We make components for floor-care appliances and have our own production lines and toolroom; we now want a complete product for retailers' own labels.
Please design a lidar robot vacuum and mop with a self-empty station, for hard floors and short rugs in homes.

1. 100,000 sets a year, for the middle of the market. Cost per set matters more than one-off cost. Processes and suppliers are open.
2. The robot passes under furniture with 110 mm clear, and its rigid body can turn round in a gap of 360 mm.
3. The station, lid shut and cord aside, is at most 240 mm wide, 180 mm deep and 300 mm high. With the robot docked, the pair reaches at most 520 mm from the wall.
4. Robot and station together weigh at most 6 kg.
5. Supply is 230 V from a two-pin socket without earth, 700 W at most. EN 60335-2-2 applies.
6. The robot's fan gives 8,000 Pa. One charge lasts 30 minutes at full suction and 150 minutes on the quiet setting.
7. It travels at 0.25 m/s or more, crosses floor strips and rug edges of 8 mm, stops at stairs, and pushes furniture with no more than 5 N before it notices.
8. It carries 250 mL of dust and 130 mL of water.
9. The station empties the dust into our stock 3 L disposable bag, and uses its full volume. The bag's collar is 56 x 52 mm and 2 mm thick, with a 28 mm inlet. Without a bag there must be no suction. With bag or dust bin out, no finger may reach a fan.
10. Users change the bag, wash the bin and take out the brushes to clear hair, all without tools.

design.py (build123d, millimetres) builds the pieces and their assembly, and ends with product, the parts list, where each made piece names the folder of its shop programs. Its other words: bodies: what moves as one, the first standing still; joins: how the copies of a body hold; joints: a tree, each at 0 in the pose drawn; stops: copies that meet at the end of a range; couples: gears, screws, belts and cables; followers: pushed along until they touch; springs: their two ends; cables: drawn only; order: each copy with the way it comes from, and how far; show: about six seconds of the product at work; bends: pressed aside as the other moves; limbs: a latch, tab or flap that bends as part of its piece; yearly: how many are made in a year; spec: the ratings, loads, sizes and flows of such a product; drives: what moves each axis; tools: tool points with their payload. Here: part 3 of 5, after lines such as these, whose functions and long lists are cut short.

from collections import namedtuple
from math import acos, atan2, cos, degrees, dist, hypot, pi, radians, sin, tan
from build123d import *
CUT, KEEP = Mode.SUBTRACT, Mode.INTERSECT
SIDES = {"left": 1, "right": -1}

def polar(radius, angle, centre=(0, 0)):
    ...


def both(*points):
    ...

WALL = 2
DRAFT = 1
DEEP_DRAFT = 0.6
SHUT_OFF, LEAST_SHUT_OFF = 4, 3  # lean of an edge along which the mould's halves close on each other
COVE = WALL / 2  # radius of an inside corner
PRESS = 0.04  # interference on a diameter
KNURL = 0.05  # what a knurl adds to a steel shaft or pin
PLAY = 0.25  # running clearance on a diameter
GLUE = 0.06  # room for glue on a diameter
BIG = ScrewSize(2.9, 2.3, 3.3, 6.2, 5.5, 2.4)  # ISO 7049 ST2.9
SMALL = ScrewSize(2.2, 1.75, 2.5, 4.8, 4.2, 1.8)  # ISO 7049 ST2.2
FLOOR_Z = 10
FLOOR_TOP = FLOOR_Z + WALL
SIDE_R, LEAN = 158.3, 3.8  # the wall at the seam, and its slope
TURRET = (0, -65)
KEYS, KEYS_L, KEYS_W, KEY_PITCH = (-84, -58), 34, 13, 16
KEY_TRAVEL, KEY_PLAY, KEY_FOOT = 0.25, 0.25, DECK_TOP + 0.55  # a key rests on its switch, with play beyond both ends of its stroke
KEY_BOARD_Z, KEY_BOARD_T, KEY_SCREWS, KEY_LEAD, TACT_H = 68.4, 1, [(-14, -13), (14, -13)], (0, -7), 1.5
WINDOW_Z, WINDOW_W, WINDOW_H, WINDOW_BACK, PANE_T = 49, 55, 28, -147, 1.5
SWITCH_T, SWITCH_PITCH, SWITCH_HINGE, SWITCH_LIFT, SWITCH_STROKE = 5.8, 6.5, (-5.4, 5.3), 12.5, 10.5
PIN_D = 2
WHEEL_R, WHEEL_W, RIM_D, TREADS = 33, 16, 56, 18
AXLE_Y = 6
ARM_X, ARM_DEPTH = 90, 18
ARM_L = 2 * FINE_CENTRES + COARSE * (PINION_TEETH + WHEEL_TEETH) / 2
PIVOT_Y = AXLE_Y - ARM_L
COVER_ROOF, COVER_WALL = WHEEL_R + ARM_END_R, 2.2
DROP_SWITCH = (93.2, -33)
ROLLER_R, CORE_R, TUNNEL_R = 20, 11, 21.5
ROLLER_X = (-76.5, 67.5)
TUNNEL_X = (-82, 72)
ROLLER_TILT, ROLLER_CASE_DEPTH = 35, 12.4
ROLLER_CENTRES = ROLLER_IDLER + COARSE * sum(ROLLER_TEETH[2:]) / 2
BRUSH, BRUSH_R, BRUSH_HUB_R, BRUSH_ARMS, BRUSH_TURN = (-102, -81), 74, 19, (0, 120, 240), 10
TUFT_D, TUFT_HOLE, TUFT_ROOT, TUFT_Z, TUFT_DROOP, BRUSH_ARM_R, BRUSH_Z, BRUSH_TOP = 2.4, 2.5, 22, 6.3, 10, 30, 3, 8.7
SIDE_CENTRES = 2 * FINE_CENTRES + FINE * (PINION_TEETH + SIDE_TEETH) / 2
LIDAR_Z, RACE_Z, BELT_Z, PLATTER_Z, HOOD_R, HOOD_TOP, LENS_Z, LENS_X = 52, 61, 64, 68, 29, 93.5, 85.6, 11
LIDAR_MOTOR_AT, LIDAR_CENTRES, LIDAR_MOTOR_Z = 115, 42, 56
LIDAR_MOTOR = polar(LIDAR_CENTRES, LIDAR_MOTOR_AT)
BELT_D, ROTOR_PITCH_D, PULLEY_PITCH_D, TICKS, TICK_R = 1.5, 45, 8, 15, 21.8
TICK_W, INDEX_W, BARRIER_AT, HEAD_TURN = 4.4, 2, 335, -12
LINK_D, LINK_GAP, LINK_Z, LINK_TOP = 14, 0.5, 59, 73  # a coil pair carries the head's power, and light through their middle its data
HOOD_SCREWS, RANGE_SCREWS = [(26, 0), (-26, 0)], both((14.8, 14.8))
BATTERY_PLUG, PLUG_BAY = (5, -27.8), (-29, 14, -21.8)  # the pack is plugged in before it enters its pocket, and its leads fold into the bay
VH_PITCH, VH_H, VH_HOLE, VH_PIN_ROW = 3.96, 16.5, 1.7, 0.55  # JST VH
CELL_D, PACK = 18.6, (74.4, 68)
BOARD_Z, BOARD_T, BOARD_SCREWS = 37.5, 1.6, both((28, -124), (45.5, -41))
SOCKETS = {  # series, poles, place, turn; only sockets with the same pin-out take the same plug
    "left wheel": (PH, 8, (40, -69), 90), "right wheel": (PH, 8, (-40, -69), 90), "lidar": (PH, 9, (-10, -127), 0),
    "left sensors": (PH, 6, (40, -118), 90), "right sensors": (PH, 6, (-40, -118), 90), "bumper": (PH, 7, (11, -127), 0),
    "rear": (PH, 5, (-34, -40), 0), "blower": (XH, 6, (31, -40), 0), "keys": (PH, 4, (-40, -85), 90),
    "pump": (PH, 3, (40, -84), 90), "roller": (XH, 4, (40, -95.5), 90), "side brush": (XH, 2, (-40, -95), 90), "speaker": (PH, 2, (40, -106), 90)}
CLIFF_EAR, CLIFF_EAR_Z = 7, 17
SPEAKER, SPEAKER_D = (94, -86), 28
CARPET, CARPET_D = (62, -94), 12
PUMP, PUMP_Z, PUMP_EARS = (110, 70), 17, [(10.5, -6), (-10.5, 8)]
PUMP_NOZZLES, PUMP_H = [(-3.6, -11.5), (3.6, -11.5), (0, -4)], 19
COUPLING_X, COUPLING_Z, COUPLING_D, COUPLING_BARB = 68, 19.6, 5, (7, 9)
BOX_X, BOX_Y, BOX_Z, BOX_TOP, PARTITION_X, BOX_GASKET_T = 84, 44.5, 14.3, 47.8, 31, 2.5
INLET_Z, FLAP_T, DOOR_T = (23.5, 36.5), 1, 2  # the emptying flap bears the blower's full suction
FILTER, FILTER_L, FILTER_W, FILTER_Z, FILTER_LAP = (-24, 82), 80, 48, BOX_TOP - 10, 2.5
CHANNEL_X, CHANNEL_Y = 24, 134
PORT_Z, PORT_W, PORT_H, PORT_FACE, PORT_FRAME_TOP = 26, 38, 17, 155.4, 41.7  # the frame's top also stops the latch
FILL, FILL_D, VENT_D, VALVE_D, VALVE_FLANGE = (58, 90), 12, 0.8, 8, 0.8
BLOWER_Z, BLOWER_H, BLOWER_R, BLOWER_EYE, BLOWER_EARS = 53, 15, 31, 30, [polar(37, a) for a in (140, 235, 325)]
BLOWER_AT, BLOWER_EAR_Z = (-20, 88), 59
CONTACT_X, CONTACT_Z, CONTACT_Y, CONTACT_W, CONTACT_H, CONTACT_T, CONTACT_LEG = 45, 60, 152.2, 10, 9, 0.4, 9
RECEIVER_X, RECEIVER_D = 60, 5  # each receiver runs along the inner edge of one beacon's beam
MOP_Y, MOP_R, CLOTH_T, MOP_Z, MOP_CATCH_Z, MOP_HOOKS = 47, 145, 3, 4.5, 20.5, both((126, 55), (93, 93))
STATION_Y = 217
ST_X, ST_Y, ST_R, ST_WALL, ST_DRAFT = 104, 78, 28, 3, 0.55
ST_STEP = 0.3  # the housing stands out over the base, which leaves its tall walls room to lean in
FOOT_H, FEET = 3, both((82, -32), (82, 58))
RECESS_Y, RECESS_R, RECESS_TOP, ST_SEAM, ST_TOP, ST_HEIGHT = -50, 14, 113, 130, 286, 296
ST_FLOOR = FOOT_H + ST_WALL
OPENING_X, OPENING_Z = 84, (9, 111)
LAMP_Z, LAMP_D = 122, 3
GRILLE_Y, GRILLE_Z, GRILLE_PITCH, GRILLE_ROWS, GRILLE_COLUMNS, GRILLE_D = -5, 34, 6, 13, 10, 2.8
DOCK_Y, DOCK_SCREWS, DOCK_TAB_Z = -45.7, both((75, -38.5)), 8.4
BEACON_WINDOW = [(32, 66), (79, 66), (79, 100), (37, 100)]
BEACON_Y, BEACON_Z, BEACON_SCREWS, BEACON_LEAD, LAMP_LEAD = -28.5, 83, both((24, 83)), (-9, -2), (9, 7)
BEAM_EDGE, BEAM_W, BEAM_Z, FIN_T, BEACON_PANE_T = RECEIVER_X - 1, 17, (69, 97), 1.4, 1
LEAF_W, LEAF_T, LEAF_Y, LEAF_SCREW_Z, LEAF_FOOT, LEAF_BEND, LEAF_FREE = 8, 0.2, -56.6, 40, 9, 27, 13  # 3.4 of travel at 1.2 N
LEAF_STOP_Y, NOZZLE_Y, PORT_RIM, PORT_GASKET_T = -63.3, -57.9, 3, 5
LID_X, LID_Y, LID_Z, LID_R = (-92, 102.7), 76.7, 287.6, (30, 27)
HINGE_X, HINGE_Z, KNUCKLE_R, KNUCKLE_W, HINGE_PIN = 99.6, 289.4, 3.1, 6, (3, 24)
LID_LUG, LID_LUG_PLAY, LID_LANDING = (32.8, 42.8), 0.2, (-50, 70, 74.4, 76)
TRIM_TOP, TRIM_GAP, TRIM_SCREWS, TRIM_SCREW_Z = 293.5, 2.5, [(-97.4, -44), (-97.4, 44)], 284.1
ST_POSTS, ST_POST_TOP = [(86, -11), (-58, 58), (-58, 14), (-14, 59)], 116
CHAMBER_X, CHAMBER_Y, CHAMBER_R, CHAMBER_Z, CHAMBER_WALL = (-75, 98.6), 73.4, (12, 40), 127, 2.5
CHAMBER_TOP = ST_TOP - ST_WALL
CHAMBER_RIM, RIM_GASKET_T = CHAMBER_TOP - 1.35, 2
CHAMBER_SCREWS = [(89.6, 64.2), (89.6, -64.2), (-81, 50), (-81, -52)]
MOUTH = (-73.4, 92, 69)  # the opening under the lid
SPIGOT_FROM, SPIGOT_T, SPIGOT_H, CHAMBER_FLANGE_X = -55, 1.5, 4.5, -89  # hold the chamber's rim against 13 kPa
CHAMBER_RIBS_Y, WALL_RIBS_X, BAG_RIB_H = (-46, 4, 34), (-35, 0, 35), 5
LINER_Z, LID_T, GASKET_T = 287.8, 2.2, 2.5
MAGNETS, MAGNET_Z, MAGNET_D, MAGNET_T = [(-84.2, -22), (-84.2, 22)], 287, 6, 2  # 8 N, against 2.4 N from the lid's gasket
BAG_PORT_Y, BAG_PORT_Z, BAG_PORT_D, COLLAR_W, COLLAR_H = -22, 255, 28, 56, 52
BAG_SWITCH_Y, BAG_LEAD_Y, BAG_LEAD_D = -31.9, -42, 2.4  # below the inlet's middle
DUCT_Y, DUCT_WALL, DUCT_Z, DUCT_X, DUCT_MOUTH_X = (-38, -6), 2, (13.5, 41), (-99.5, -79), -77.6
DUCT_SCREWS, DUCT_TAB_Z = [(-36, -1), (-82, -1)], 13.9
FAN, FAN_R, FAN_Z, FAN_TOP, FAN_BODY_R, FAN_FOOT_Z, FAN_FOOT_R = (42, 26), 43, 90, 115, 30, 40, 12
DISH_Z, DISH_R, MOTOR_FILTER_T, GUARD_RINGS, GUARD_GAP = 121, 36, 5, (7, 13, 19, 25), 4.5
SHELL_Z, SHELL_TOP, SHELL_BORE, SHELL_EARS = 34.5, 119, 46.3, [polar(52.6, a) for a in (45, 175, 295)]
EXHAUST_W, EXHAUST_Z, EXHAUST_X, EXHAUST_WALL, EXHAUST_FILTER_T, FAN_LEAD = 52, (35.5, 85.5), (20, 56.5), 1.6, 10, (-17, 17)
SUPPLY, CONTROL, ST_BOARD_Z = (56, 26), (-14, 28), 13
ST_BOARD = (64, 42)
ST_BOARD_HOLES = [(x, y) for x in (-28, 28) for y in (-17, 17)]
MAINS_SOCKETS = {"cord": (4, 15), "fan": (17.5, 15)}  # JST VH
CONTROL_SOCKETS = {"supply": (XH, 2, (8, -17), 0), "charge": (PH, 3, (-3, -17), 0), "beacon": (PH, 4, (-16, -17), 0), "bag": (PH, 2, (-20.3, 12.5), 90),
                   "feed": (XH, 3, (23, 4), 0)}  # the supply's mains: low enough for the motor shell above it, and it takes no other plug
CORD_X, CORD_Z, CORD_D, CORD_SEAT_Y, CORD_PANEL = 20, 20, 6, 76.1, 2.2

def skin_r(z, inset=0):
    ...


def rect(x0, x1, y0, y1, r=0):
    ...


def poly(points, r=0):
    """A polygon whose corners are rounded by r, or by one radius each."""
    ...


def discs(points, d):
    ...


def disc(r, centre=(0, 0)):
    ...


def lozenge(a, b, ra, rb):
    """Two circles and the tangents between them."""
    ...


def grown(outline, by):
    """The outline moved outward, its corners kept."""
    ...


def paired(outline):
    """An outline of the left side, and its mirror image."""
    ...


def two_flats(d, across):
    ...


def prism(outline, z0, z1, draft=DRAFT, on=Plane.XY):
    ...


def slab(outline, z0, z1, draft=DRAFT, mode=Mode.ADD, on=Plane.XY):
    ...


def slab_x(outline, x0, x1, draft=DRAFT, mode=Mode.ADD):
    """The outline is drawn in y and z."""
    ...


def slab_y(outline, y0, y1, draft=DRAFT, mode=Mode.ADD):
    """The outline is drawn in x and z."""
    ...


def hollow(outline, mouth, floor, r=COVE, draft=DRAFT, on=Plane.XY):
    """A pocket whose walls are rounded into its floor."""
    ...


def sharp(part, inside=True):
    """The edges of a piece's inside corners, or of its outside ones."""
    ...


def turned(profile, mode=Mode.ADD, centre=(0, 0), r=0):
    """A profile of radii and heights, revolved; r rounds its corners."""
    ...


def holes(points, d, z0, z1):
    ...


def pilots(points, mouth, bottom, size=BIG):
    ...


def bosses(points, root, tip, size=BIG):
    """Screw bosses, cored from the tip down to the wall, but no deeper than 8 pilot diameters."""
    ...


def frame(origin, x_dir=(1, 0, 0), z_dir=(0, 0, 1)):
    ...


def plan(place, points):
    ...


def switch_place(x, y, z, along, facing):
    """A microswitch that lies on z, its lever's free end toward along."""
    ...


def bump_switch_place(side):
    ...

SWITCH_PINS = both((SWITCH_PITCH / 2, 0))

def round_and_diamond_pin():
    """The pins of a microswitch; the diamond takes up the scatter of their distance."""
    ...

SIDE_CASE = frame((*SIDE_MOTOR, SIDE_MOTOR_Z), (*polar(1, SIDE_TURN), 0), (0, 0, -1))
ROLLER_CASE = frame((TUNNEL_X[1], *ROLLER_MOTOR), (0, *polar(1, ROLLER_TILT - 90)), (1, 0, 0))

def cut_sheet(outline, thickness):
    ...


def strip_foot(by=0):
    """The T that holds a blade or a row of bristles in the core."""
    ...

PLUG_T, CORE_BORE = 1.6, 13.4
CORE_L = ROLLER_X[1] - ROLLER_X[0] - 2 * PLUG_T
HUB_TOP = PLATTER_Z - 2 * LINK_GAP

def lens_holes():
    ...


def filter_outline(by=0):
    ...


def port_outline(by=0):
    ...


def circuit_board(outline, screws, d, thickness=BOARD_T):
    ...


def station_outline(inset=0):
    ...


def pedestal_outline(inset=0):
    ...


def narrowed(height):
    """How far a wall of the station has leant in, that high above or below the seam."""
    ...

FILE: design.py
def grille():
    """Staggered exhaust holes, in y and z."""
    return discs([(GRILLE_Y + (column + row % 2 / 2) * GRILLE_PITCH, GRILLE_Z + row * GRILLE_PITCH * 2 / 3)
                  for row in range(GRILLE_ROWS) for column in range(GRILLE_COLUMNS)], GRILLE_D)


def base_openings():
    """The front's opening and the lamp's hole, in x and z."""
    return rect(-OPENING_X, OPENING_X, *OPENING_Z, 3), disc((LAMP_D + GLUE) / 2, (0, LAMP_Z))


def cord_hole():
    return Pos(CORD_X, CORD_Z) * two_flats(11.1, 10)  # strain relief bushing, hole 11.1 x 10


ST_BOARD_SCREWS = [p for centre in (CONTROL, SUPPLY) for p in plan(Pos(*centre), ST_BOARD_HOLES)]
LIP_H, LIP_INSET, LIP_PLAY = 2.5, 1.7, 0.5  # play on each side


def make_station_base():
    opening, lamp = base_openings()
    with BuildPart() as base:
        slab(station_outline(), ST_SEAM, RECESS_TOP, ST_DRAFT)
        slab(pedestal_outline(), ST_SEAM, FOOT_H, ST_DRAFT)
        slab(station_outline(LIP_INSET), ST_SEAM, ST_SEAM + LIP_H)
        slab(station_outline(ST_WALL), ST_SEAM, ST_SEAM + LIP_H, 0, CUT)
        hollow(station_outline(ST_WALL), ST_SEAM, RECESS_TOP + ST_WALL, ST_WALL / 2, ST_DRAFT)
        hollow(pedestal_outline(ST_WALL), ST_SEAM, ST_FLOOR, ST_WALL / 2, ST_DRAFT)
        # Hollow posts for the chamber's screws, and bosses
        slab(discs(ST_POSTS, 16), ST_FLOOR, ST_POST_TOP, ST_DRAFT)
        fillet([edge for root in base.faces(Select.LAST).filter_by(Plane.XY).sort_by(Axis.Z)[0].inner_wires() for edge in root.edges()], COVE)
        hollow(discs(ST_POSTS, 12.4), FOOT_H, ST_POST_TOP - WALL, draft=ST_DRAFT)
        holes(ST_POSTS, BIG.clear, ST_POST_TOP - WALL, ST_POST_TOP)
        slab(discs(ST_BOARD_SCREWS, BIG.boss + 0.1), ST_FLOOR, ST_BOARD_Z, DEEP_DRAFT)
        pilots(ST_BOARD_SCREWS, ST_BOARD_Z, FOOT_H + 1.4)
        bosses(DUCT_SCREWS, ST_FLOOR, DUCT_TAB_Z)
        slab(discs(DOCK_SCREWS, SMALL.boss + 0.4), ST_FLOOR, DOCK_TAB_Z)
        pilots(DOCK_SCREWS, DOCK_TAB_Z, FOOT_H - 1, SMALL)
        slab_y(opening, RECESS_Y - 2, RECESS_Y + 5, 0, CUT)
        slab_y(lamp, -ST_Y - 1, -ST_Y + 4, 0, CUT)
        for side in SIDES.values():
            slab_x(grille(), side * (ST_X + 1), side * (ST_X - 7), 0, CUT)
        slab_y(cord_hole(), ST_Y + 1, ST_Y - 5, 0, CUT)
        slab_y(disc(7.4, (CORD_X, CORD_Z)), ST_Y, CORD_SEAT_Y, 0, CUT)  # the bushing takes a wall of 2.4 at most
    return base.part


def mouth_outline(by=0):
    x0, x1, y = MOUTH
    return rect(x0 - by, x1 + by, -y - by, y + by, [r + by for r in (9, 34, 34, 9)])


# Each pin passes through a lug of the lid, between two knuckles of the housing
KNUCKLES = [(LID_LUG[0] - LID_LUG_PLAY - KNUCKLE_W, LID_LUG[0] - LID_LUG_PLAY), (LID_LUG[1] + LID_LUG_PLAY, LID_LUG[1] + LID_LUG_PLAY + KNUCKLE_W)]


def make_station_housing():
    with BuildPart() as housing:
        slab(station_outline(-ST_STEP), ST_SEAM + 0.4, ST_TOP, ST_DRAFT)
        hollow(station_outline(ST_WALL - ST_STEP), ST_SEAM, CHAMBER_TOP, draft=ST_DRAFT)
        slab(station_outline(LIP_INSET - LIP_PLAY), ST_SEAM, ST_SEAM + LIP_H, 0, CUT)
        slab(mouth_outline(), CHAMBER_TOP, ST_TOP, 0, CUT)
        spigot = chamber_outline(CHAMBER_WALL + 0.2) - chamber_outline(CHAMBER_WALL + 0.2 + SPIGOT_T)
        slab(spigot & rect(SPIGOT_FROM, ST_X, -ST_Y, ST_Y), CHAMBER_TOP, CHAMBER_TOP - SPIGOT_H, 3)  # stands inside the chamber's rim
        # The lid lands on two bosses and two long rims, so that the suction does not load its hinge
        slab(discs(MAGNETS, MAGNET_D + 2.6), ST_TOP, MAGNET_Z)
        x0, x1, y0, y1 = LID_LANDING
        slab(rect(x0, x1, y0, y1) + rect(x0, x1, -y1, -y0), ST_TOP, LID_Z)
        holes(MAGNETS, MAGNET_D + GLUE, MAGNET_Z - MAGNET_T - 0.1, MAGNET_Z)
        holes(CHAMBER_SCREWS, BIG.clear, CHAMBER_TOP, ST_TOP)
        holes(TRIM_SCREWS, SMALL.clear, CHAMBER_TOP, ST_TOP)
        holes(TRIM_SCREWS, SMALL.head + 0.3, CHAMBER_TOP - COVE, TRIM_SCREW_Z)
        knuckle = disc(KNUCKLE_R, (HINGE_X, HINGE_Z)) + rect(HINGE_X - KNUCKLE_R, HINGE_X + KNUCKLE_R, ST_TOP, HINGE_Z)
        for way in (1, -1):
            for y0, y1 in KNUCKLES:
                slab_y(knuckle, way * y0, way * y1, 0)
        slab_y(disc((HINGE_PIN[0] - PRESS) / 2, (HINGE_X, HINGE_Z)), -60, 60, 0, CUT)
    return housing.part


def lid_outline(by=0):
    left, right = (r + by for r in LID_R)
    return rect(LID_X[0] - by, LID_X[1] + by, -LID_Y - by, LID_Y + by, (left, right, right, left))


PIN_Y = KNUCKLES[1][1] - HINGE_PIN[1]
LID_NOTCH_TOP = HINGE_Z + KNUCKLE_R + 0.3


def lid_notches():
    """Room for the housing's knuckles on both sides of each lug; the outer notch is also the way in of the pin."""
    x = HINGE_X - 5
    outer = [(x, LID_LUG[1]), (ST_X, LID_LUG[1]), (ST_X, 69), (x, 63)]
    inner = [(x, PIN_Y - 1), (ST_X, PIN_Y - 1), (ST_X, LID_LUG[0]), (x, LID_LUG[0])]
    return Sketch() + [poly([(x, way * y) for x, y in notch]) for way in (1, -1) for notch in (outer, inner)]


def make_station_lid():
    under = ST_HEIGHT - LID_T
    with BuildPart() as lid:
        slab(lid_outline(), LID_Z + 0.6, ST_HEIGHT - 1.2)
        slab(lid_outline(), LID_Z + 0.6, LID_Z, 45)
        slab(lid_outline(-0.15), ST_HEIGHT - 1.2, ST_HEIGHT, 55)
        hollow(lid_outline(-WALL), LID_Z, under, 0.9)
        # Ribs, welded to the liner, carry the suction's 300 N
        ribs = [rect(-ST_X, ST_X, y - 0.65, y + 0.65) for y in (-36, -12, 12, 36)] + [rect(x - 0.65, x + 0.65, -ST_Y, ST_Y) for x in (-35, 10, 55)]
        slab((Sketch() + ribs) & mouth_outline(1.2), under, LINER_Z + WALL)
        slab(discs(MAGNETS, MAGNET_D + 2.4), under, MAGNET_Z, DEEP_DRAFT)
        slab(discs(MAGNETS, MAGNET_D - 0.8), MAGNET_Z, under, DEEP_DRAFT, CUT)
        holes(MAGNETS, MAGNET_D + GLUE, MAGNET_Z, MAGNET_Z + MAGNET_T + 0.1)
        slab(mouth_outline(4.2 - WALL) - mouth_outline(3 - WALL), under, under - 1.5)  # locates the liner
        slab(lid_notches(), LID_NOTCH_TOP, LID_Z, -SHUT_OFF, CUT)
        lug_r = KNUCKLE_R - 0.1
        for way in (1, -1):
            span = [way * y for y in LID_LUG]
            slab_y(disc(lug_r, (HINGE_X, HINGE_Z)) + rect(HINGE_X - lug_r, HINGE_X + 1.8, HINGE_Z, under), *span, 0)
            slab_y(disc((HINGE_PIN[0] + PLAY) / 2, (HINGE_X, HINGE_Z)), *span, 0, CUT)
    return lid.part


def make_lid_liner():
    """The tray that is welded under the lid and carries the gasket."""
    with BuildPart() as liner:
        slab(mouth_outline(4.3), ST_HEIGHT - LID_T, LINER_Z)
        hollow(mouth_outline(4.3 - WALL), ST_HEIGHT - LID_T, LINER_Z + WALL)
    return liner.part


def make_lid_gasket():
    return cut_sheet(mouth_outline(4.1) - mouth_outline(0.4), GASKET_T)

def make_top_trim():
    """The bright rim at the lid's free end."""
    outer = station_outline(narrowed(ST_TOP - ST_SEAM) - ST_STEP)
    crescent = (outer - lid_outline(TRIM_GAP)) & rect(-ST_X, -80, -ST_Y, ST_Y)
    with BuildPart() as trim:
        slab(crescent, ST_TOP + 0.3, TRIM_TOP - 1)
        slab(grown(crescent, -0.12), TRIM_TOP - 1, TRIM_TOP, 40)
        hollow((grown(outer, -1.8) - lid_outline(TRIM_GAP + 1.8)) & rect(-ST_X, -87, -ST_Y, ST_Y), ST_TOP, TRIM_TOP - WALL, 0.8)
        slab(Sketch() + [rect(x - 4.6, x + 2.2, y - 2.4, y + 2.4) for x, y in TRIM_SCREWS], TRIM_TOP - WALL, ST_TOP)
        pilots(TRIM_SCREWS, ST_TOP, ST_TOP + 5.2, SMALL)
    return trim.part


def chamber_outline(inset=0):
    left, right = (r - inset for r in CHAMBER_R)
    return rect(CHAMBER_X[0] + inset, CHAMBER_X[1] - inset, inset - CHAMBER_Y, CHAMBER_Y - inset, (left, right, right, left))


BAG_PLACE = Pos(CHAMBER_X[0] + CHAMBER_WALL + narrowed(CHAMBER_RIM - BAG_PORT_Z), BAG_PORT_Y, BAG_PORT_Z) * Rot(0, -ST_DRAFT, 0) * Plane.YZ.location
BAG_LEAD = (BAG_PORT_Y, BAG_PORT_Z + BAG_LEAD_Y)


def make_bag_chamber():
    floor, ears, (left, right) = CHAMBER_Z + CHAMBER_WALL, plan(Pos(*FAN), SHELL_EARS), CHAMBER_X
    with BuildPart() as chamber:
        slab(chamber_outline(), CHAMBER_RIM, CHAMBER_Z, ST_DRAFT)
        slab(disc(DISH_R + WALL, FAN), CHAMBER_Z, DISH_Z)
        # The housing's spigot holds three walls; a flange and ribs hold the fourth against the duct's gasket
        slab(rect(CHAMBER_FLANGE_X, left + 1, -58, 56, (10, 0, 0, 10)), CHAMBER_RIM, CHAMBER_RIM - CHAMBER_WALL)
        slab(Sketch() + [rect(CHAMBER_FLANGE_X + 3, left + 4, y - 2, y + 2) for y in CHAMBER_RIBS_Y], CHAMBER_RIM - CHAMBER_WALL, CHAMBER_Z + 8, ST_DRAFT)
        fillet(sharp(chamber.part), COVE)
        slab(Sketch() + [lozenge((x, y), (x * 0.94, y * (0.94 if x > 0 else 1)), 3.2, 3.2) for x, y in CHAMBER_SCREWS], CHAMBER_RIM, CHAMBER_TOP - 10)
        slab(discs(CHAMBER_SCREWS, BIG.boss), CHAMBER_RIM, CHAMBER_TOP)  # set the squeeze of the rim's gasket
        slab_y(Pos(left, CHAMBER_Z) * poly([(0, 0), (2.6, 0), (0, 3.2)]), -ST_Y, ST_Y, 0, CUT)  # leads in past the duct's gasket
        slab(paired(rect(59, 61, DOCK_Y + WALL + 0.1, DOCK_Y + 10)), CHAMBER_Z, RECESS_TOP - 3, DEEP_DRAFT)  # back the top of the dock panel
        hollow(chamber_outline(CHAMBER_WALL), CHAMBER_RIM, floor, CHAMBER_WALL / 2, ST_DRAFT)
        hollow(disc(DISH_R, FAN), floor, DISH_Z + WALL)
        # A guard that no finger passes, over the impeller
        spokes = [Rot(0, 0, angle) * rect(-DISH_R, DISH_R, -0.9, 0.9) for angle in range(0, 180, 45)]
        slab(Pos(*FAN) * (Sketch() + [disc(r + GUARD_GAP) - disc(r) for r in GUARD_RINGS] - spokes), DISH_Z, DISH_Z + WALL, 0, CUT)
        # Ribs keep the bag off the floor and walls, and lead its air to the dish
        rays = [Pos(*FAN) * Rot(0, 0, angle) * rect(DISH_R + 6, 140, -0.75, 0.75) for angle in range(165, 316, 15)]
        slab((Sketch() + rays) & chamber_outline(10), floor, floor + BAG_RIB_H)
        wall_ribs = [rect(x - 1.7, x + 1.7, way * (CHAMBER_Y - 6), way * (CHAMBER_Y - 1.6)) for x in WALL_RIBS_X for way in (1, -1)]
        slab(Sketch() + wall_ribs + rect(right - 6, right - 1.6, -1.7, 1.7), floor, BAG_PORT_Z - 15, ST_DRAFT)
        pilots(CHAMBER_SCREWS, CHAMBER_TOP, CHAMBER_TOP - 8.4)
        bosses(ST_POSTS, CHAMBER_Z, ST_POST_TOP)
        bosses(ears, CHAMBER_Z, SHELL_TOP)
        slab_x(discs([(BAG_PORT_Y, BAG_PORT_Z)], BAG_PORT_D) + discs([BAG_LEAD], BAG_LEAD_D), left - 1, left + 4, 0, CUT)  # sealant closes the small one round its leads
    return chamber.part


def make_rim_gasket():
    return cut_sheet(chamber_outline(0.2) - chamber_outline(CHAMBER_WALL), RIM_GASKET_T)


def bag_switch_room(by=0):
    return rect(-6.8 - by, 6.8 + by, BAG_LEAD_Y - 2.5 - by, BAG_SWITCH_Y + 4.8)


def make_bag_holder():
    """A lipped U on the chamber's wall, about the bag's inlet. The collar slides into it from above, onto a switch: no bag, no suction."""
    half, low, high, roof = COLLAR_W / 2, -COLLAR_H / 2, 16, SWITCH_T + 0.1
    with BuildPart() as holder:
        slab(rect(-half - 3, half + 3, low - 3, high, (4, 4, 0, 0)), 0, 3.9)
        slab(bag_switch_room(1.8), 0, roof + 1.5, SHUT_OFF)
        slab(rect(-half - 0.2, half + 0.2, low, high + 1, (1, 1, 0, 0)), 0, 2.3, mode=CUT)
        slab(rect(3 - half, half - 3, low + 3, high + 1, (1, 1, 0, 0)), 0, 3.9, 0, CUT)
        slab(bag_switch_room() + rect(-6.8, 6.8, low - 3, 0), 0, roof, mode=CUT)
        slab(Pos(0, BAG_SWITCH_Y) * round_and_diamond_pin(), roof, roof - 2.6)
    return holder.part


def make_motor_filter():
    return cut_sheet(disc(DISH_R), MOTOR_FILTER_T)


def make_filter_cage():
    """Stands on its fins over the motor's filter, level with the floor's ribs; the air enters from all sides under the bag."""
    floor, rim = CHAMBER_Z + CHAMBER_WALL, DISH_R + 3
    under = floor + BAG_RIB_H - 1.5
    with BuildPart() as cage:
        fins = [Rot(0, 0, angle) * rect(7, rim - 0.5, -0.7, 0.7) for angle in range(0, 360, 30)]
        bars = [Rot(0, 0, angle) * rect(-rim, rim, -1.2, 1.2) for angle in range(0, 180, 30)]
        slab(disc(rim) - (disc(rim - 4) - disc(25) + (disc(22) - disc(12)) - bars), under, under + 1.5)
        slab(Sketch() + fins, under, DISH_Z + WALL + MOTOR_FILTER_T)
        slab(disc(rim + 1) - disc(DISH_R - 0.3), DISH_Z, floor, 0, CUT)
    return cage.part


def exhaust_section(inset=0):
    """The snout that leads from the motor to the right grille, in y and z."""
    return rect(inset - EXHAUST_W / 2, EXHAUST_W / 2 - inset, EXHAUST_Z[0] + inset, EXHAUST_Z[1] - inset, 4 - inset)


SHELL_STEP, SHELL_WAIST, SHELL_FLOOR = FAN_Z - 4, FAN_BODY_R + 3.4, SHELL_Z + WALL
SHELL_ROOM = [(0, SHELL_FLOOR), (SHELL_WAIST - 0.6, SHELL_FLOOR), (SHELL_WAIST, SHELL_STEP), (SHELL_BORE - 0.4, SHELL_STEP), (SHELL_BORE, SHELL_TOP), (0, SHELL_TOP)]


def make_motor_shell():
    """Closed toward the boards: all the motor's air leaves through the snout and its filter."""
    with BuildPart() as shell:
        turned([(0, SHELL_Z), (SHELL_WAIST + 1.4, SHELL_Z), (SHELL_WAIST + WALL, SHELL_STEP - WALL), (SHELL_BORE + 1.6, SHELL_STEP - WALL), (SHELL_BORE + WALL, SHELL_TOP),
                (0, SHELL_TOP)])
        slab_x(exhaust_section(), *EXHAUST_X, DEEP_DRAFT)
        turned(SHELL_ROOM, CUT)
        slab_x(exhaust_section(EXHAUST_WALL + 0.4), *EXHAUST_X[::-1], DEEP_DRAFT, CUT)
        turned([(FAN_FOOT_R + 4, SHELL_FLOOR), (FAN_FOOT_R + 6, SHELL_FLOOR), (FAN_FOOT_R + 5.8, SHELL_FLOOR + 7), (FAN_FOOT_R + 4.2, SHELL_FLOOR + 7)])
        slab(Sketch() + [lozenge(ear, (ear[0] * 0.8, ear[1] * 0.8), 4.2, 5) for ear in SHELL_EARS] - disc(SHELL_BORE + 1), SHELL_TOP, SHELL_TOP - WALL)
        holes(SHELL_EARS, BIG.clear, SHELL_TOP - WALL, SHELL_TOP)
        slab(Pos(*FAN_LEAD) * lozenge((0, -1), (0, 1), 1.1, 1.1), SHELL_Z, SHELL_FLOOR, 0, CUT)  # the motor's two leads fill it
    return shell.part


def make_exhaust_filter():
    """Fine foam that catches the brushes' carbon; it stands out of the snout and seals on the wall round the grille."""
    return cut_sheet(exhaust_section(EXHAUST_WALL + 0.2), EXHAUST_FILTER_T)


def make_upper_motor_mount():
    with BuildPart() as mount:
        turned([(FAN_R, FAN_TOP - 8), (SHELL_BORE - 0.1, FAN_TOP - 8), (SHELL_BORE - 0.1, FAN_TOP + 3), (DISH_R - 1, FAN_TOP + 3), (DISH_R - 1.5, DISH_Z + 0.8),
                (DISH_R - 5, DISH_Z + 0.8), (DISH_R - 5.5, FAN_TOP), (FAN_R, FAN_TOP)])
    return mount.part


def make_lower_motor_mount():
    floor = SHELL_Z + WALL
    with BuildPart() as mount:
        turned([(5, floor), (FAN_FOOT_R + 4, floor), (FAN_FOOT_R + 4.2, FAN_FOOT_Z + 5), (FAN_FOOT_R, FAN_FOOT_Z + 5), (FAN_FOOT_R, FAN_FOOT_Z), (5, FAN_FOOT_Z)])
    return mount.part


DUCT_SPLIT = sum(DUCT_Y) / 2


def duct_outline(inset=0):
    """From the port sideways, up the left side and over to the bag, in x and z."""
    (x0, x1), (z0, z1), half, end = DUCT_X, DUCT_Z, BAG_PORT_D / 2 + 2.5, PORT_W / 2 + 4
    mouth = DUCT_MOUTH_X + (3 if inset else 0)
    return poly([(end - inset, z0 + inset), (end - inset, z1 - inset), (x1 - inset, z1 - inset), (x1 - inset, BAG_PORT_Z - half + inset),
                 (mouth, BAG_PORT_Z - half + inset), (mouth, BAG_PORT_Z + half - inset), (x0 + inset, BAG_PORT_Z + half - inset), (x0 + inset, z0 + inset)],
                (5 - inset, 5 - inset, 6 + inset, 0, 0, 0, 18 - inset, 14 - inset))


def duct_outside(back):
    """From the seam to one half's back; its mouth leans more than its walls."""
    lean = rect(DUCT_MOUTH_X, 0, BAG_PORT_Z - BAG_PORT_D, BAG_PORT_Z + BAG_PORT_D)
    return prism(duct_outline(), -DUCT_SPLIT, -back, DRAFT, Plane.XZ)[0] - prism(lean, -DUCT_SPLIT, -back, -LEAST_SHUT_OFF, Plane.XZ)[0]


def duct_half(back):
    add(duct_outside(back))
    floor = back + (DUCT_WALL if back < DUCT_SPLIT else -DUCT_WALL)
    hollow(duct_outline(DUCT_WALL), -DUCT_SPLIT, -floor, on=Plane.XZ)


def make_duct_front():
    with BuildPart() as duct:
        duct_half(DUCT_Y[0])
        slab_y((duct_outline(DUCT_WALL / 2) - duct_outline(DUCT_WALL)) & duct_outline(), DUCT_SPLIT, DUCT_SPLIT + 1.2)  # tongue of the weld
        slab_y(port_outline(PORT_RIM), DUCT_Y[0], DOCK_Y + WALL + 0.74 * PORT_GASKET_T)
        slab_y(port_outline(), DUCT_Y[0] + DUCT_WALL, DOCK_Y, mode=CUT)
    return duct.part


def fork(x, y, way, size):
    """A screw slot that is open toward way along y."""
    return lozenge((x, y), (x, y + 10 * way), size.clear / 2, size.clear / 2 + 0.15)


def make_duct_back():
    with BuildPart() as duct:
        duct_half(DUCT_Y[1])
        slab_y(duct_outline(DUCT_WALL / 2 - 0.1), DUCT_SPLIT, DUCT_SPLIT + 1.3, mode=CUT)
        for x, y in DUCT_SCREWS:
            slab_y(rect(x - 4.5, x + 4.5, DUCT_TAB_Z - 0.05, DUCT_TAB_Z + 2.15), DUCT_Y[1], y + 3.5, DEEP_DRAFT)
            slab(fork(x, y, 1, BIG), DUCT_Z[0], DUCT_Z[0] + 3, 0, CUT)
    return duct.part


def make_duct_gasket():
    return cut_sheet(rect(-19, 19, -19, 19, 2) - disc(BAG_PORT_D / 2 - 0.5), 5)


def make_dock_panel():
    back, half = DOCK_Y + WALL, OPENING_X + 4
    posts = both((CONTACT_X, LEAF_SCREW_Z))
    with BuildPart() as panel:
        slab_y(rect(-half, half, ST_FLOOR + ST_WALL / 2, RECESS_TOP + 1, 3), back, DOCK_Y)
        # The blocks that carry the contacts, a stop behind each leaf, and the nozzle with its chin that stops the robot
        blocks = paired(rect(CONTACT_X - 8, CONTACT_X + 8, 30, 48, 2))
        slab_y(blocks, DOCK_Y, LEAF_Y)
        slab_y(paired(rect(CONTACT_X - 4, CONTACT_X + 4, CONTACT_Z - 0.5, CONTACT_Z + 1.5)), DOCK_Y, LEAF_STOP_Y, DEEP_DRAFT)
        slab_y(paired(rect(CONTACT_X - 0.8, CONTACT_X + 0.8, 47, CONTACT_Z)), DOCK_Y, LEAF_Y + WALL, DEEP_DRAFT)
        slab_y(port_outline(PORT_RIM) + rect(-1.1, 1.1, FLOOR_TOP - 0.5, PORT_Z), DOCK_Y, NOZZLE_Y, DEEP_DRAFT)
        fillet(sharp(panel.part), COVE)
        # Raised middle between the windows
        middle = poly([(-26, 64), (26, 64), (31, 101), (-31, 101)], 2)
        slab_y(middle, DOCK_Y, DOCK_Y - 2.5, 25)
        slab_y(grown(middle, -2), back, back - 2.5, 25, CUT)
        hollow(paired(rect(CONTACT_X - 6.2, CONTACT_X + 6.2, 31.8, 46.2, 1.4)), -back, -LEAF_Y - WALL, 0.9, on=Plane.XZ)
        slab_y(discs(posts, SMALL.boss), LEAF_Y + WALL, LEAF_Y + 8.5)
        slab_y(discs(posts, SMALL.pilot), LEAF_Y, LEAF_Y + 7.2, DEEP_DRAFT, CUT)
        slab_y(discs(both((CONTACT_X, 33.8)), 2.6), LEAF_Y, LEAF_Y + WALL, 0, CUT)
        # Behind each pane a fin cuts the beacon's beam off along the robot's way in
        window = poly(BEACON_WINDOW, 1.5)
        slab_y(paired(grown(window, 1.5)), back, back + BEACON_PANE_T)
        slab_y(paired(window), DOCK_Y, DOCK_Y + BEACON_PANE_T, 0, CUT)
        slab_y(paired(rect(BEAM_EDGE - FIN_T, BEAM_EDGE, *BEAM_Z)), back + BEACON_PANE_T, BEACON_Y - BOARD_T - 0.2, DEEP_DRAFT)
        fillet(sharp(panel.part).filter_by(Axis.Z).filter_by(lambda edge: abs(abs(edge.center().X) - BEAM_EDGE + FIN_T) < 0.1), FIN_T / 2)
        slab_y(paired(rect(BEAM_EDGE, BEAM_EDGE + BEAM_W, *BEAM_Z)), DOCK_Y, back + BEACON_PANE_T, 0, CUT)
        slab_y(port_outline(), back, NOZZLE_Y, DEEP_DRAFT, CUT)  # the nozzle's bore
        slab_y(discs(BEACON_SCREWS, SMALL.boss + 0.2), back - 2.5, BEACON_Y - BOARD_T, DEEP_DRAFT)
        slab_y(discs(BEACON_SCREWS, SMALL.pilot), BEACON_Y - BOARD_T, back, DEEP_DRAFT, CUT)
        for x, y in DOCK_SCREWS:
            slab_y(rect(x - 4, x + 4, DOCK_TAB_Z - 0.05, DOCK_TAB_Z + 2.1), back, y + 3, DEEP_DRAFT)
            slab(fork(x, y, 1, SMALL), DOCK_TAB_Z - 1, DOCK_TAB_Z + 3, 0, CUT)
    return panel.part


def make_beacon_window():
    return cut_sheet(grown(poly(BEACON_WINDOW, 1.5), -0.1), BEACON_PANE_T)


def make_port_gasket():
    return cut_sheet(port_outline(PORT_RIM) - port_outline(-1), PORT_GASKET_T)


LEAF_RISE = 18  # along the slant, up to the crest
LEAF_TIP, LEAF_R, LEAF_HOLE = 3.5, 1, SMALL.clear


def make_contact_leaf():
    """Its foot lies on z = 0 about the screw; it rises along +y to a crest."""
    rise = polar(LEAF_RISE, LEAF_BEND, (LEAF_FOOT / 2, LEAF_T / 2))
    with BuildPart() as leaf:
        with BuildSketch(Plane.YZ) as section:
            with BuildLine():
                FilletPolyline((-LEAF_FOOT / 2, LEAF_T / 2), (LEAF_FOOT / 2, LEAF_T / 2), rise, polar(LEAF_TIP, -LEAF_BEND, rise), radius=LEAF_R + LEAF_T / 2)
            trace(line_width=LEAF_T)
        extrude(section.sketch, amount=LEAF_W / 2, both=True)
        holes([(0, 0)], LEAF_HOLE, 0, LEAF_T)
    return leaf.part


BEACON_BOARD = [(-66, -12), (66, -12), (66, 12), (-66, 12)]
BEACON_HOLES = [(x, z - BEACON_Z) for x, z in BEACON_SCREWS]
CONTROL_BOARD = [(x * ST_BOARD[0] / 2, y * ST_BOARD[1] / 2) for x, y in ((-1, -1), (1, -1), (1, 1), (-1, 1))]


def make_beacon_board():
    return circuit_board(poly(BEACON_BOARD), BEACON_HOLES, 2.7)


def make_control_board():
    pins = [(x + dx, y + dy) for x, y in MAINS_SOCKETS.values() for dx, dy in both((VH_PITCH, VH_PIN_ROW))]
    return circuit_board(poly(CONTROL_BOARD) - discs(pins, VH_HOLE), ST_BOARD_HOLES, 3.2)


# Bought parts
def screw(d, length, head, head_h, point):
    with BuildPart() as fastener:
        turned([(0, -length), (d * (0.1 if point > d / 2 else 0.38), -length), (d / 2, point - length), (d / 2, 0), (head / 2, 0), (head / 2, head_h / 2),
                (head / 3, head_h), (0, head_h)])
        slab(rect(-d / 2, d / 2, -d / 9, d / 9) + rect(-d / 9, d / 9, -d / 2, d / 2), head_h, head_h * 0.4, 0, CUT)
    return fastener.part


def make_screw():
    return screw(BIG.d, 9.5, BIG.head, BIG.head_h, 2.3)


def make_small_screw():
    return screw(SMALL.d, 6.5, SMALL.head, SMALL.head_h, 1.8)


def make_washer_screw():
    return screw(BIG.d, 8, 8, 2.2, 2.3)


def make_motor_screw():
    return screw(2.5, 5, 5, 2.1, 0.3)


def make_small_motor_screw():
    return screw(2, 4, 4, 1.6, 0.25)


def pin(d, length, knurl=0):
    with BuildPart() as dowel:
        Cylinder(d / 2, length, align=(Align.CENTER, Align.CENTER, Align.MIN))
        chamfer(dowel.edges().filter_by(GeomType.CIRCLE), d / 10)
        if knurl:
            slab(disc((d + KNURL) / 2), length - knurl, length - 0.5, 0)
    return dowel.part


def ring(bore, outer, z0, z1):
    with BuildPart() as sleeve:
        slab(disc(outer / 2) - disc(bore / 2), z0, z1, 0)
    return sleeve.part


def inner_ring(race):
    return ring(race.bore, race.split, 0, race.width)


def outer_ring(race):
    return ring(race.split + 0.1, race.outer, 0, race.width)


def motor_can(motor, encoder=False):
    """The front face lies on z = 0, the screws along y."""
    with BuildPart() as can:
        turned([(0, -motor.length), (motor.d / 2 - 0.6, -motor.length), (motor.d / 2, 0.6 - motor.length), (motor.d / 2, -0.6), (motor.d / 2 - 0.6, 0),
                (motor.boss / 2, 0), (motor.boss / 2, 1.3), (0, 1.3)])
        if encoder:  # Hall board, magnet guard and plug
            slab(disc(motor.d / 2 - 1), -motor.length, -motor.length - 1.6, 0)
            slab(disc(7.5), -motor.length - 1.6, -motor.length - 5.5, 0)
            slab(rect(-11, -8, -4, 4), -motor.length - 1.6, -motor.length - 5.5, 0)
        else:
            slab(paired(rect(motor.d / 2 - 4, motor.d / 2 - 3.5, -1.2, 1.2)), -motor.length, -motor.length - 2.5, 0)
        holes([(0, 0)], motor.shaft + 0.06, -8, 1.3)
        holes([(0, motor.pitch / 2), (0, -motor.pitch / 2)], motor.screw, -3, 0)
    return can.part


def motor_shaft(motor):
    with BuildPart() as shaft:
        slab(disc(motor.shaft / 2), -7.95, motor.shaft_l, 0)
        slab(disc((motor.shaft + KNURL) / 2), motor.shaft_l - 5, motor.shaft_l - 1, 0)
    return shaft.part


def make_switch_case():
    with BuildPart() as case:
        slab(rect(-6.4, 6.4, -1.5, 5), 0, SWITCH_T, 0)
        holes(SWITCH_PINS, PIN_D, 0, SWITCH_T)
        holes([SWITCH_HINGE], 1.3, 1.2, SWITCH_T - 1.2)
        slab(Sketch() + [rect(x - 0.25, x + 0.25, -5, -1.5) for x in (-5.08, 0, 5.08)], 2.3, 3.5, 0)
    return case.part


def make_switch_lever():
    with BuildPart() as lever:
        slab(Pos(*SWITCH_HINGE) * Rot(0, 0, SWITCH_LIFT) * (disc(0.6) + rect(0, 10.8, -0.15, 0.15)), 1.3, SWITCH_T - 1.3, 0)
    return lever.part


def make_tact_switch():
    with BuildPart() as body:
        slab(rect(-2.6, 2.6, -2.6, 2.6), 0, 0.8, 0)
        holes([(0, 0)], 2.1, 0.15, 0.8)
    return body.part


def make_tact_plunger():
    with BuildPart() as plunger:
        slab(disc(1), 0.15 + KEY_TRAVEL, TACT_H, 0)
    return plunger.part


def make_battery():
    with BuildPart() as pack:
        cells = discs([((k - 1.5) * (CELL_D - 0.02), CELL_D / 2) for k in range(4)], CELL_D)
        slab_y(cells + rect(-1.5 * CELL_D, 1.5 * CELL_D, 0.6, CELL_D - 0.6), -PACK[1] / 2, PACK[1] / 2, 0)
    return pack.part


def socket(series, poles):
    """A JST header with its plug in."""
    row, side, top = poles * series.pitch, series.width / 2, series.height
    end = row / 2 + series.margin
    with BuildPart() as header:
        slab(rect(-end, end, -side, side), 0, top - 1, 0)
        slab(rect(0.1 - end, end - 0.1, 0.75 - side, side - 0.75), top - 1, top, 0)
        slab(rect(-row / 4, row / 4, -side, 0.55 - side), 2, top, 0, CUT)
    return header.part


def make_mains_socket():
    """A JST VH header with its plug in; the middle pole is left out."""
    with BuildPart() as header:
        slab(rect(-5.9, 5.9, -4.2, 4.2), 0, 3, 0)
        slab(rect(-5.9, 5.9, -3, 3), 3, VH_H, 0)
    return header.part


def make_battery_socket():
    """A JST VH header with its plug in."""
    with BuildPart() as header:
        slab(rect(-5.9, 5.9, -4.2, 4.2), 0, 3, 0)
        slab(rect(-5.9, 5.9, -3, 3), 3, VH_H, 0)
    return header.part


def make_cliff_sensor():
    with BuildPart() as sensor:
        slab(rect(-8, 8, -3.5, 3.5, 1), FLOOR_TOP, 22, 0)
        slab(rect(-6, 6, -2, 2), FLOOR_Z + 0.4, FLOOR_TOP, 0)
        slab(lozenge((0, 2), (0, CLIFF_EAR), 2.8, 2.8), CLIFF_EAR_Z, CLIFF_EAR_Z + WALL, 0)
        holes([(0, CLIFF_EAR)], SMALL.clear, CLIFF_EAR_Z, CLIFF_EAR_Z + WALL)
        holes(both((3, 0)), 3, FLOOR_Z, FLOOR_Z + 1.5)
    return sensor.part


def make_infrared_sensor():
    """Its lenses look toward -z."""
    with BuildPart() as sensor:
        slab(rect(-9, 9, -6, 6, 1.5), 0, 6, 0)
        holes(both((4.5, 0)), 5, 0, 1.5)
    return sensor.part


def make_carpet_sensor():
    with BuildPart() as sensor:
        turned([(0, FLOOR_Z + 0.5), (CARPET_D / 2, FLOOR_Z + 0.5), (CARPET_D / 2, FLOOR_TOP + 2.5), (7.5, FLOOR_TOP + 2.5), (7.5, 22), (0, 22)])
    return sensor.part


def make_receiver():
    with BuildPart() as receiver:
        turned([(0, 0), (1.6, 0), (RECEIVER_D / 2, -1), (RECEIVER_D / 2, -7), (3.4, -7), (3.4, -9.5), (0, -9.5)])
        slab(rect(-0.6, 0.6, -1.4, 1.4), 0, -5, 0, CUT)  # a slit, so that it sees only straight back
    return receiver.part


def make_speaker():
    with BuildPart() as speaker:
        turned([(0, 2), (11, 1), (12, 0), (SPEAKER_D / 2, 0), (SPEAKER_D / 2, 1.4), (11, 2.6), (6.75, 2.6), (6.75, 5), (0, 5)])
    return speaker.part


def make_pump():
    with BuildPart() as pump:
        slab(rect(-7, 7, -15, 0, 1.5), 0, 14, 0)
        slab_y(disc(6, (0, 7)), 0, 18, 0)
        slab(Sketch() + [lozenge(ear, (0, ear[1]), 2.8, 2.8) for ear in PUMP_EARS], 0, WALL, 0)
        holes(PUMP_EARS, SMALL.clear, 0, WALL)
        slab(discs(PUMP_NOZZLES, 3), 14, PUMP_H, 0)
        holes(PUMP_NOZZLES, 1.6, 10, PUMP_H)
    return pump.part


def make_water_coupling():
    """z runs toward the box from the inner face of the bay's wall."""
    with BuildPart() as coupling:
        turned([(0, -9.2), (2.2, -9.2), (2.2, -3.6), (3.8, -3.6), (3.8, -2.6), (COUPLING_D / 2, -2.6), (COUPLING_D / 2, 0.05), (3.8, 0.05), (3.8, 0.4), (1.6, 0.4),
                (1.6, 7.5), (1.2, 8.2), (0.9, 8.2), (0.9, -8), (0, -8)])
        slab(rect(*[s * COUPLING_D / 2 for s in (-1, 1, -1, 1)]) - disc(1), -2.6, 0.05, 0)
        slab_y(disc(1.5, (0, -COUPLING_BARB[0])), -1, -COUPLING_BARB[1], 0)
        slab_y(disc(0.8, (0, -COUPLING_BARB[0])), 0, -COUPLING_BARB[1], 0, CUT)
    return coupling.part


def make_tank_valve():
    """A grommet with a duckbill, which the coupling's probe holds open."""
    neck = VALVE_D / 2 + 0.15
    with BuildPart() as valve:
        turned([(1.9, 0), (5, 0), (5, VALVE_FLANGE - 0.05), (neck, VALVE_FLANGE - 0.05), (neck, 2.1), (4.7, 2.1), (3.8, 3.4), (3, 3.4), (2.3, 6.5), (1.45, 6.5), (1.45, 1)])
    return valve.part


def make_dust_filter():
    with BuildPart() as cartridge:
        slab(Pos(*[-v for v in FILTER]) * filter_outline(0.16), 0, BOX_TOP - FILTER_Z, 0)
        pleats = [poly([(x - 1.8, 11), (x, 2), (x + 1.8, 11)]) for x in range(-34, 35, 4)]
        slab_y(Sketch() + pleats, 3 - FILTER_W / 2, FILTER_W / 2 - 3, 0, CUT)
    return cartridge.part


def make_bristle_row():
    with BuildPart() as row:
        slab(strip_foot(), 0, CORE_L, 0)
        slab_x(discs([(0, 2.1 + 3.9 * k) for k in range(36)], 1.5), CORE_R + 1, ROLLER_R, 0)
    return row.part


def make_brush_tuft():
    """As the floor bends it: free, its tip would lie 3.3 lower."""
    gripped, length, tip_r = BRUSH_ARM_R - TUFT_ROOT + 1, BRUSH_R - TUFT_ROOT, 0.6
    bent = length * tan(radians(TUFT_DROOP)) + tip_r - TUFT_Z / cos(radians(TUFT_DROOP))
    with BuildPart() as tuft:
        with BuildSketch(Plane.XY.offset(gripped)):
            Circle(TUFT_D / 2)
        with BuildSketch(Plane((-bent / 3, 0, (gripped + length) / 2))):
            Ellipse(0.9, 2.1)
        with BuildSketch(Plane((-bent, 0, length))):
            Ellipse(tip_r, 3)
        loft()
        slab(disc(TUFT_D / 2), 0, gripped, 0)
    return tuft.part


def make_hook_tape():
    return cut_sheet(rect(-45, 45, -10, 10, 2), MOP_Z - CLOTH_T)


def make_blower():
    """The scroll draws from below and blows toward +y."""
    with BuildPart() as blower:
        slab(disc(BLOWER_R) + rect(10, BLOWER_R + 1, 0, 36, (3, 3, 0, 0)), 0, BLOWER_H, 0)
        slab(Sketch() + [lozenge(ear, (ear[0] * 0.8, ear[1] * 0.8), 3.6, 4.4) for ear in BLOWER_EARS], BLOWER_EAR_Z - BLOWER_Z, BLOWER_EAR_Z - BLOWER_Z + WALL, 0)
        slab(disc(14), BLOWER_H, BLOWER_H + 2.4, 0)
        slab(disc(BLOWER_R - 1.5) + rect(11.5, BLOWER_R - 0.5, 0, 37), 1.5, BLOWER_H - 1.5, 0, CUT)
        holes([(0, 0)], BLOWER_EYE - 2, 0, 1.5)
        holes([(0, 0)], 3.06, BLOWER_H - 1.5, BLOWER_H + 1.5)
        holes(BLOWER_EARS, BIG.clear, 0, BLOWER_H)
    return blower.part


def impeller(r, z0, z1, disc_z, shaft_d, shaft):
    with BuildPart() as wheel:
        slab(disc(r), disc_z, disc_z + 1, 0)
        vane = Pos(0.45 * r, 0) * Rot(0, 0, 55) * rect(0, 0.62 * r, -0.4, 0.4)
        slab(Sketch() + [Rot(0, 0, angle) * vane for angle in range(0, 360, 40)], z0, z1, 0)
        slab(disc(shaft_d / 2), *shaft, 0)
    return wheel.part


def make_blower_impeller():
    return impeller(25, 2.5, 12, 12, 3, (8, BLOWER_H + 1.45))


def make_fan_motor():
    with BuildPart() as motor:
        turned([(0, FAN_FOOT_Z), (FAN_FOOT_R, FAN_FOOT_Z), (FAN_FOOT_R, 47), (FAN_BODY_R - 4, 47), (FAN_BODY_R, 52), (FAN_BODY_R, FAN_Z - 2), (FAN_R, FAN_Z),
                (FAN_R, FAN_TOP - 2), (FAN_R - 2, FAN_TOP), (15, FAN_TOP), (15, FAN_TOP - 1), (FAN_R - 2.5, FAN_TOP - 1), (FAN_R - 1.5, FAN_TOP - 3),
                (FAN_R - 1.5, FAN_Z + 8), (4.03, FAN_Z + 8), (4.03, 60), (0, 60)])
        holes([polar(21, angle) for angle in range(0, 360, 60)], 9, 46, FAN_Z + 8)  # cooling air
    return motor.part


def make_fan_impeller():
    return impeller(38, FAN_Z + 11, FAN_TOP - 2.5, FAN_Z + 10, 8, (60.05, FAN_Z + 16))


def make_lidar_belt():
    def loop(by):
        return lozenge((0, 0), LIDAR_MOTOR, ROTOR_PITCH_D / 2 + by, PULLEY_PITCH_D / 2 + by)

    with BuildPart() as belt:
        slab(loop(BELT_D / 2) - loop(-BELT_D / 2), BELT_Z - BELT_D / 2, BELT_Z + BELT_D / 2, 0)
        fillet(belt.edges().filter_by(Axis.Z, reverse=True), BELT_D / 2 - 0.01)
    return belt.part


def make_power_coil():
    """Pot core and driver; the light receiver looks up its middle."""
    with BuildPart() as coil_unit:
        turned([(0, LINK_Z), (LINK_D / 2, LINK_Z), (LINK_D / 2, HUB_TOP), (LINK_D / 2 + 1, HUB_TOP), (LINK_D / 2 + 1, PLATTER_Z - LINK_GAP), (1.5, PLATTER_Z - LINK_GAP),
                (1.5, HUB_TOP - 2), (0, HUB_TOP - 2)])
    return coil_unit.part


def make_pickup_coil():
    """Pot core and rectifier; the light emitter looks down its middle."""
    seat = PLATTER_Z + WALL
    with BuildPart() as coil_unit:
        turned([(0, seat), (1.5, seat), (1.5, PLATTER_Z), (LINK_D / 2, PLATTER_Z), (LINK_D / 2, seat), (LINK_D / 2 + 1, seat), (LINK_D / 2 + 1, LINK_TOP), (0, LINK_TOP)])
    return coil_unit.part


def make_light_barrier():
    with BuildPart() as barrier:
        slab(rect(TICK_R - 3.6, TICK_R + 3.6, -2, 2), LIDAR_Z + WALL, RACE_Z - 0.8, 0)
        slab(rect(TICK_R - 1.4, TICK_R + 1.4, -3, 3), RACE_Z - 4.4, RACE_Z, 0, CUT)
        slab(rect(TICK_R - 2, TICK_R + 2, -1.5, 1.5), LIDAR_Z - 1, LIDAR_Z + WALL, 0)
    return barrier.part


def make_range_module():
    """Frame with the laser, the receiving lens and the imager's board."""
    foot = PLATTER_Z + WALL
    with BuildPart() as module:
        slab(paired(rect(9, 18, -8, 17.5, 1.5)) & disc(HOOD_R - 3), foot, foot + WALL, 0)
        slab_y(rect(-17, 17, foot, HOOD_TOP - 3) - rect(-9, 9, 0, 80), -8, 4, 0)
        slab_y(rect(-17, 17, 79, HOOD_TOP - 3), 4, 5.6, 0)
        slab_y(grown(lens_holes(), 1), -8, -22, 0)
        slab_y(grown(lens_holes(), -0.8), -22, -20.5, 0, CUT)
        holes(RANGE_SCREWS, SMALL.clear, foot, foot + WALL)
    return module.part


def make_dust_bag():
    x0, x1, y = MOUTH
    outer = rect(x0 + 9.5, x1 - 1, 2 - y, y - 2, (10, 34, 34, 10))
    with BuildPart() as bag:
        slab(outer, CHAMBER_Z + CHAMBER_WALL + BAG_RIB_H + 0.1, CHAMBER_TOP - 0.6, 0)
        fillet(bag.edges().filter_by(Axis.Z, reverse=True), 6)
        slab(grown(outer, -0.8), CHAMBER_Z + 11.4, CHAMBER_TOP - 5, 0, CUT)
        with Locations(BAG_PLACE):
            add(prism(disc(BAG_PORT_D / 2 + 4), 2.25, 8.9, 0))
            add(prism(disc(BAG_PORT_D / 2), 0, 12, 0), mode=CUT)
    return bag.part


def make_bag_collar():
    with BuildPart() as collar:
        slab(rect(-COLLAR_W / 2, COLLAR_W / 2, -COLLAR_H / 2, COLLAR_H / 2, 3), 0.25, 2.25, 0)
        holes([(0, 0)], BAG_PORT_D, 0, 3)
        holes([(0, 0)], BAG_PORT_D + 7.2, 0, 1.4)
        slab(lozenge((-9, 21.5), (9, 21.5), 2.2, 2.2), 0, 3, 0, CUT)  # the handle
    return collar.part


def make_bag_seal():
    return ring(BAG_PORT_D + 1, BAG_PORT_D + 7, -0.6, 1.4)


def make_power_supply():
    with BuildPart() as supply:
        slab(poly(CONTROL_BOARD), 0, BOARD_T, 0)
        holes(ST_BOARD_HOLES, 3.2, 0, BOARD_T)
        slab(rect(-8, 10, -9, 9, 1), BOARD_T, 18, 0)
        slab(discs([(-17, 6), (-17, -6), (18, 7), (18, -5)], 10), BOARD_T, 16, 0)
        slab(rect(-30, -25, -10, -1) + rect(-30, -25, 2, 11), BOARD_T, 10, 0)
    return supply.part


def make_lamp():
    with BuildPart() as lamp:
        turned([(0, 0), (1.9, 0), (1.9, 1), (LAMP_D / 2, 1), (LAMP_D / 2, 3.66), (1.1, 4.7), (0, 5.16)])
        slab(paired(rect(1, 1.5, -0.25, 0.25)), -4, 0, 0)
    return lamp.part


def make_magnet():
    with BuildPart() as magnet:
        extrude(disc(MAGNET_D / 2), amount=MAGNET_T)
        chamfer(magnet.edges().filter_by(GeomType.CIRCLE), 0.15)
    return magnet.part


def make_foot():
    with BuildPart() as foot:
        turned([(0, 0), (5, 0), (4.2, -FOOT_H), (0, -FOOT_H)])
    return foot.part


def make_cord_bush():
    with BuildPart() as bush:
        turned([(CORD_D / 2, 6), (7, 6), (7, 0), (5.45, 0), (5.45, -0.1 - CORD_PANEL), (6.05, -0.1 - CORD_PANEL), (4.65, -9), (CORD_D / 2, -9)])
        slab(rect(-8, 8, 4.9, 8) + rect(-8, 8, -8, -4.9), -9, 0, 0, CUT)
    return bush.part


def make_mains_plug():
    with BuildPart() as body:
        turned([(0, 0), (18.4, 0), (18.4, 17.5), (19.25, 17.5), (19.25, 20), (10, 38), (6, 38), (4.2, 62), (0, 62)])
        slab(discs(both((9.5, 0)), 4.8), -19, 0, 0)
    return body.part


# Where the pieces stand
HERE, OVER = Location(), Rot(180, 0, 0)

FORWARD, REARWARD = Rot(90, 0, 0), Rot(-90, 0, 0)  # turn a piece's z toward -y and +y
STATION = Pos(0, STATION_Y)
LIDAR = Pos(*TURRET)
HEAD = LIDAR * Rot(0, 0, HEAD_TURN)
ARMS = [frame((side * ARM_X, PIVOT_Y, WHEEL_R), (0, 1, 0), (side, 0, 0)) for side in SIDES.values()]
AXLES = [arm * Pos(ARM_L, 0) for arm in ARMS]
DROP_SWITCHES = [switch_place(side * DROP_SWITCH[0], DROP_SWITCH[1], COVER_ROOF + WALL, (side, 0), (0, -1)) for side in SIDES.values()]
BAG_SWITCH = STATION * BAG_PLACE * Pos(0, BAG_SWITCH_Y)
SWITCHES = [*DROP_SWITCHES, *[bump_switch_place(side) for side in SIDES.values()], BAG_SWITCH]
LEVERS = [*SWITCHES[:-1], BAG_SWITCH * Pos(*SWITCH_HINGE) * Rot(0, 0, -SWITCH_STROKE) * Pos(*SWITCH_HINGE).inverse()]  # the bag presses the last
ROLLER_AXLE = ROLLER_CASE * Pos(ROLLER_CENTRES, 0)
ROLLER = frame((ROLLER_X[0] + PLUG_T, AXLE_Y, ROLLER_R), (0, *polar(1, ROLLER_TILT - 90)), (1, 0, 0))
END_CAP = frame((TUNNEL_X[0], AXLE_Y, ROLLER_R), (0, 1, 0), (1, 0, 0))
SIDE_AXLE = SIDE_CASE * Pos(SIDE_CENTRES, 0)
SIDE_BRUSH = Pos(*BRUSH) * Rot(0, 0, BRUSH_TURN)
LIDAR_DRIVE = LIDAR * Pos(*LIDAR_MOTOR, LIDAR_MOTOR_Z) * Rot(0, 0, LIDAR_MOTOR_AT)
BLOWER = Pos(*BLOWER_AT, BLOWER_Z)
BATTERY_SOCKET = Pos(*BATTERY_PLUG, BOARD_Z) * OVER
KEY_BOARD_PLACE = Pos(*KEYS, KEY_BOARD_Z)
KEY_SWITCHES = [KEY_BOARD_PLACE * Pos(side * KEY_PITCH / 2, 0, KEY_BOARD_T) for side in SIDES.values()]
FRONT_SENSOR = Pos(0, WINDOW_BACK, WINDOW_Z) * REARWARD
WALL_SENSOR = Rot(0, 0, -70) * Pos(0, 0.27 - skin_r(WINDOW_Z, WALL + PANE_T), WINDOW_Z) * Rot(-90 - LEAN, 0, 0)
RECEIVERS = [Pos(side * RECEIVER_X, (skin_r(CONTACT_Z) ** 2 - RECEIVER_X ** 2) ** 0.5 + 1, CONTACT_Z) * REARWARD for side in SIDES.values()]
CONTACTS = [Pos(side * CONTACT_X, CONTACT_Y, CONTACT_Z) * FORWARD for side in SIDES.values()]
LEAVES = [STATION * Pos(side * CONTACT_X, LEAF_Y, LEAF_SCREW_Z) * FORWARD for side in SIDES.values()]
INLET_FLAP_PLACE = Pos(0, BOX_Y + WALL, BOX_Z) * Rot(90 - DEEP_DRAFT, 0, 0) * Pos(0, 6.5, -FLAP_T)
DOOR_FLAP_PLACE = Pos(0, CHANNEL_Y + DOOR_T, BOX_Z + 2) * FORWARD
BEACON = STATION * Pos(0, BEACON_Y, BEACON_Z) * FORWARD
CONTROL_PLACE, SUPPLY_PLACE = (STATION * Pos(*centre, ST_BOARD_Z) for centre in (CONTROL, SUPPLY))
FAN_PLACE = STATION * Pos(*FAN)
LAMP = STATION * Pos(0, narrowed(ST_SEAM - LAMP_Z) - ST_Y + ST_WALL + 1.05, LAMP_Z) * FORWARD
CORD_BUSH = STATION * Pos(CORD_X, CORD_SEAT_Y, CORD_Z) * REARWARD
PLUG = STATION * Pos(CORD_X + 110, ST_Y + 50, 19.25) * Rot(0, -90, 0) * Rot(0, 0, 90)
ALL_SOCKETS = {name: ((series, poles), board * Pos(*at, BOARD_T) * Rot(0, 0, turn))
               for board, sockets in ((Pos(0, 0, BOARD_Z), SOCKETS), (CONTROL_PLACE, CONTROL_SOCKETS)) for name, (series, poles, at, turn) in sockets.items()}


def socket_piece(series, poles):
    return f"{series.piece} {poles}P"


def socket_places(series, poles):
    return [place for kind, place in ALL_SOCKETS.values() if kind == (series, poles)]
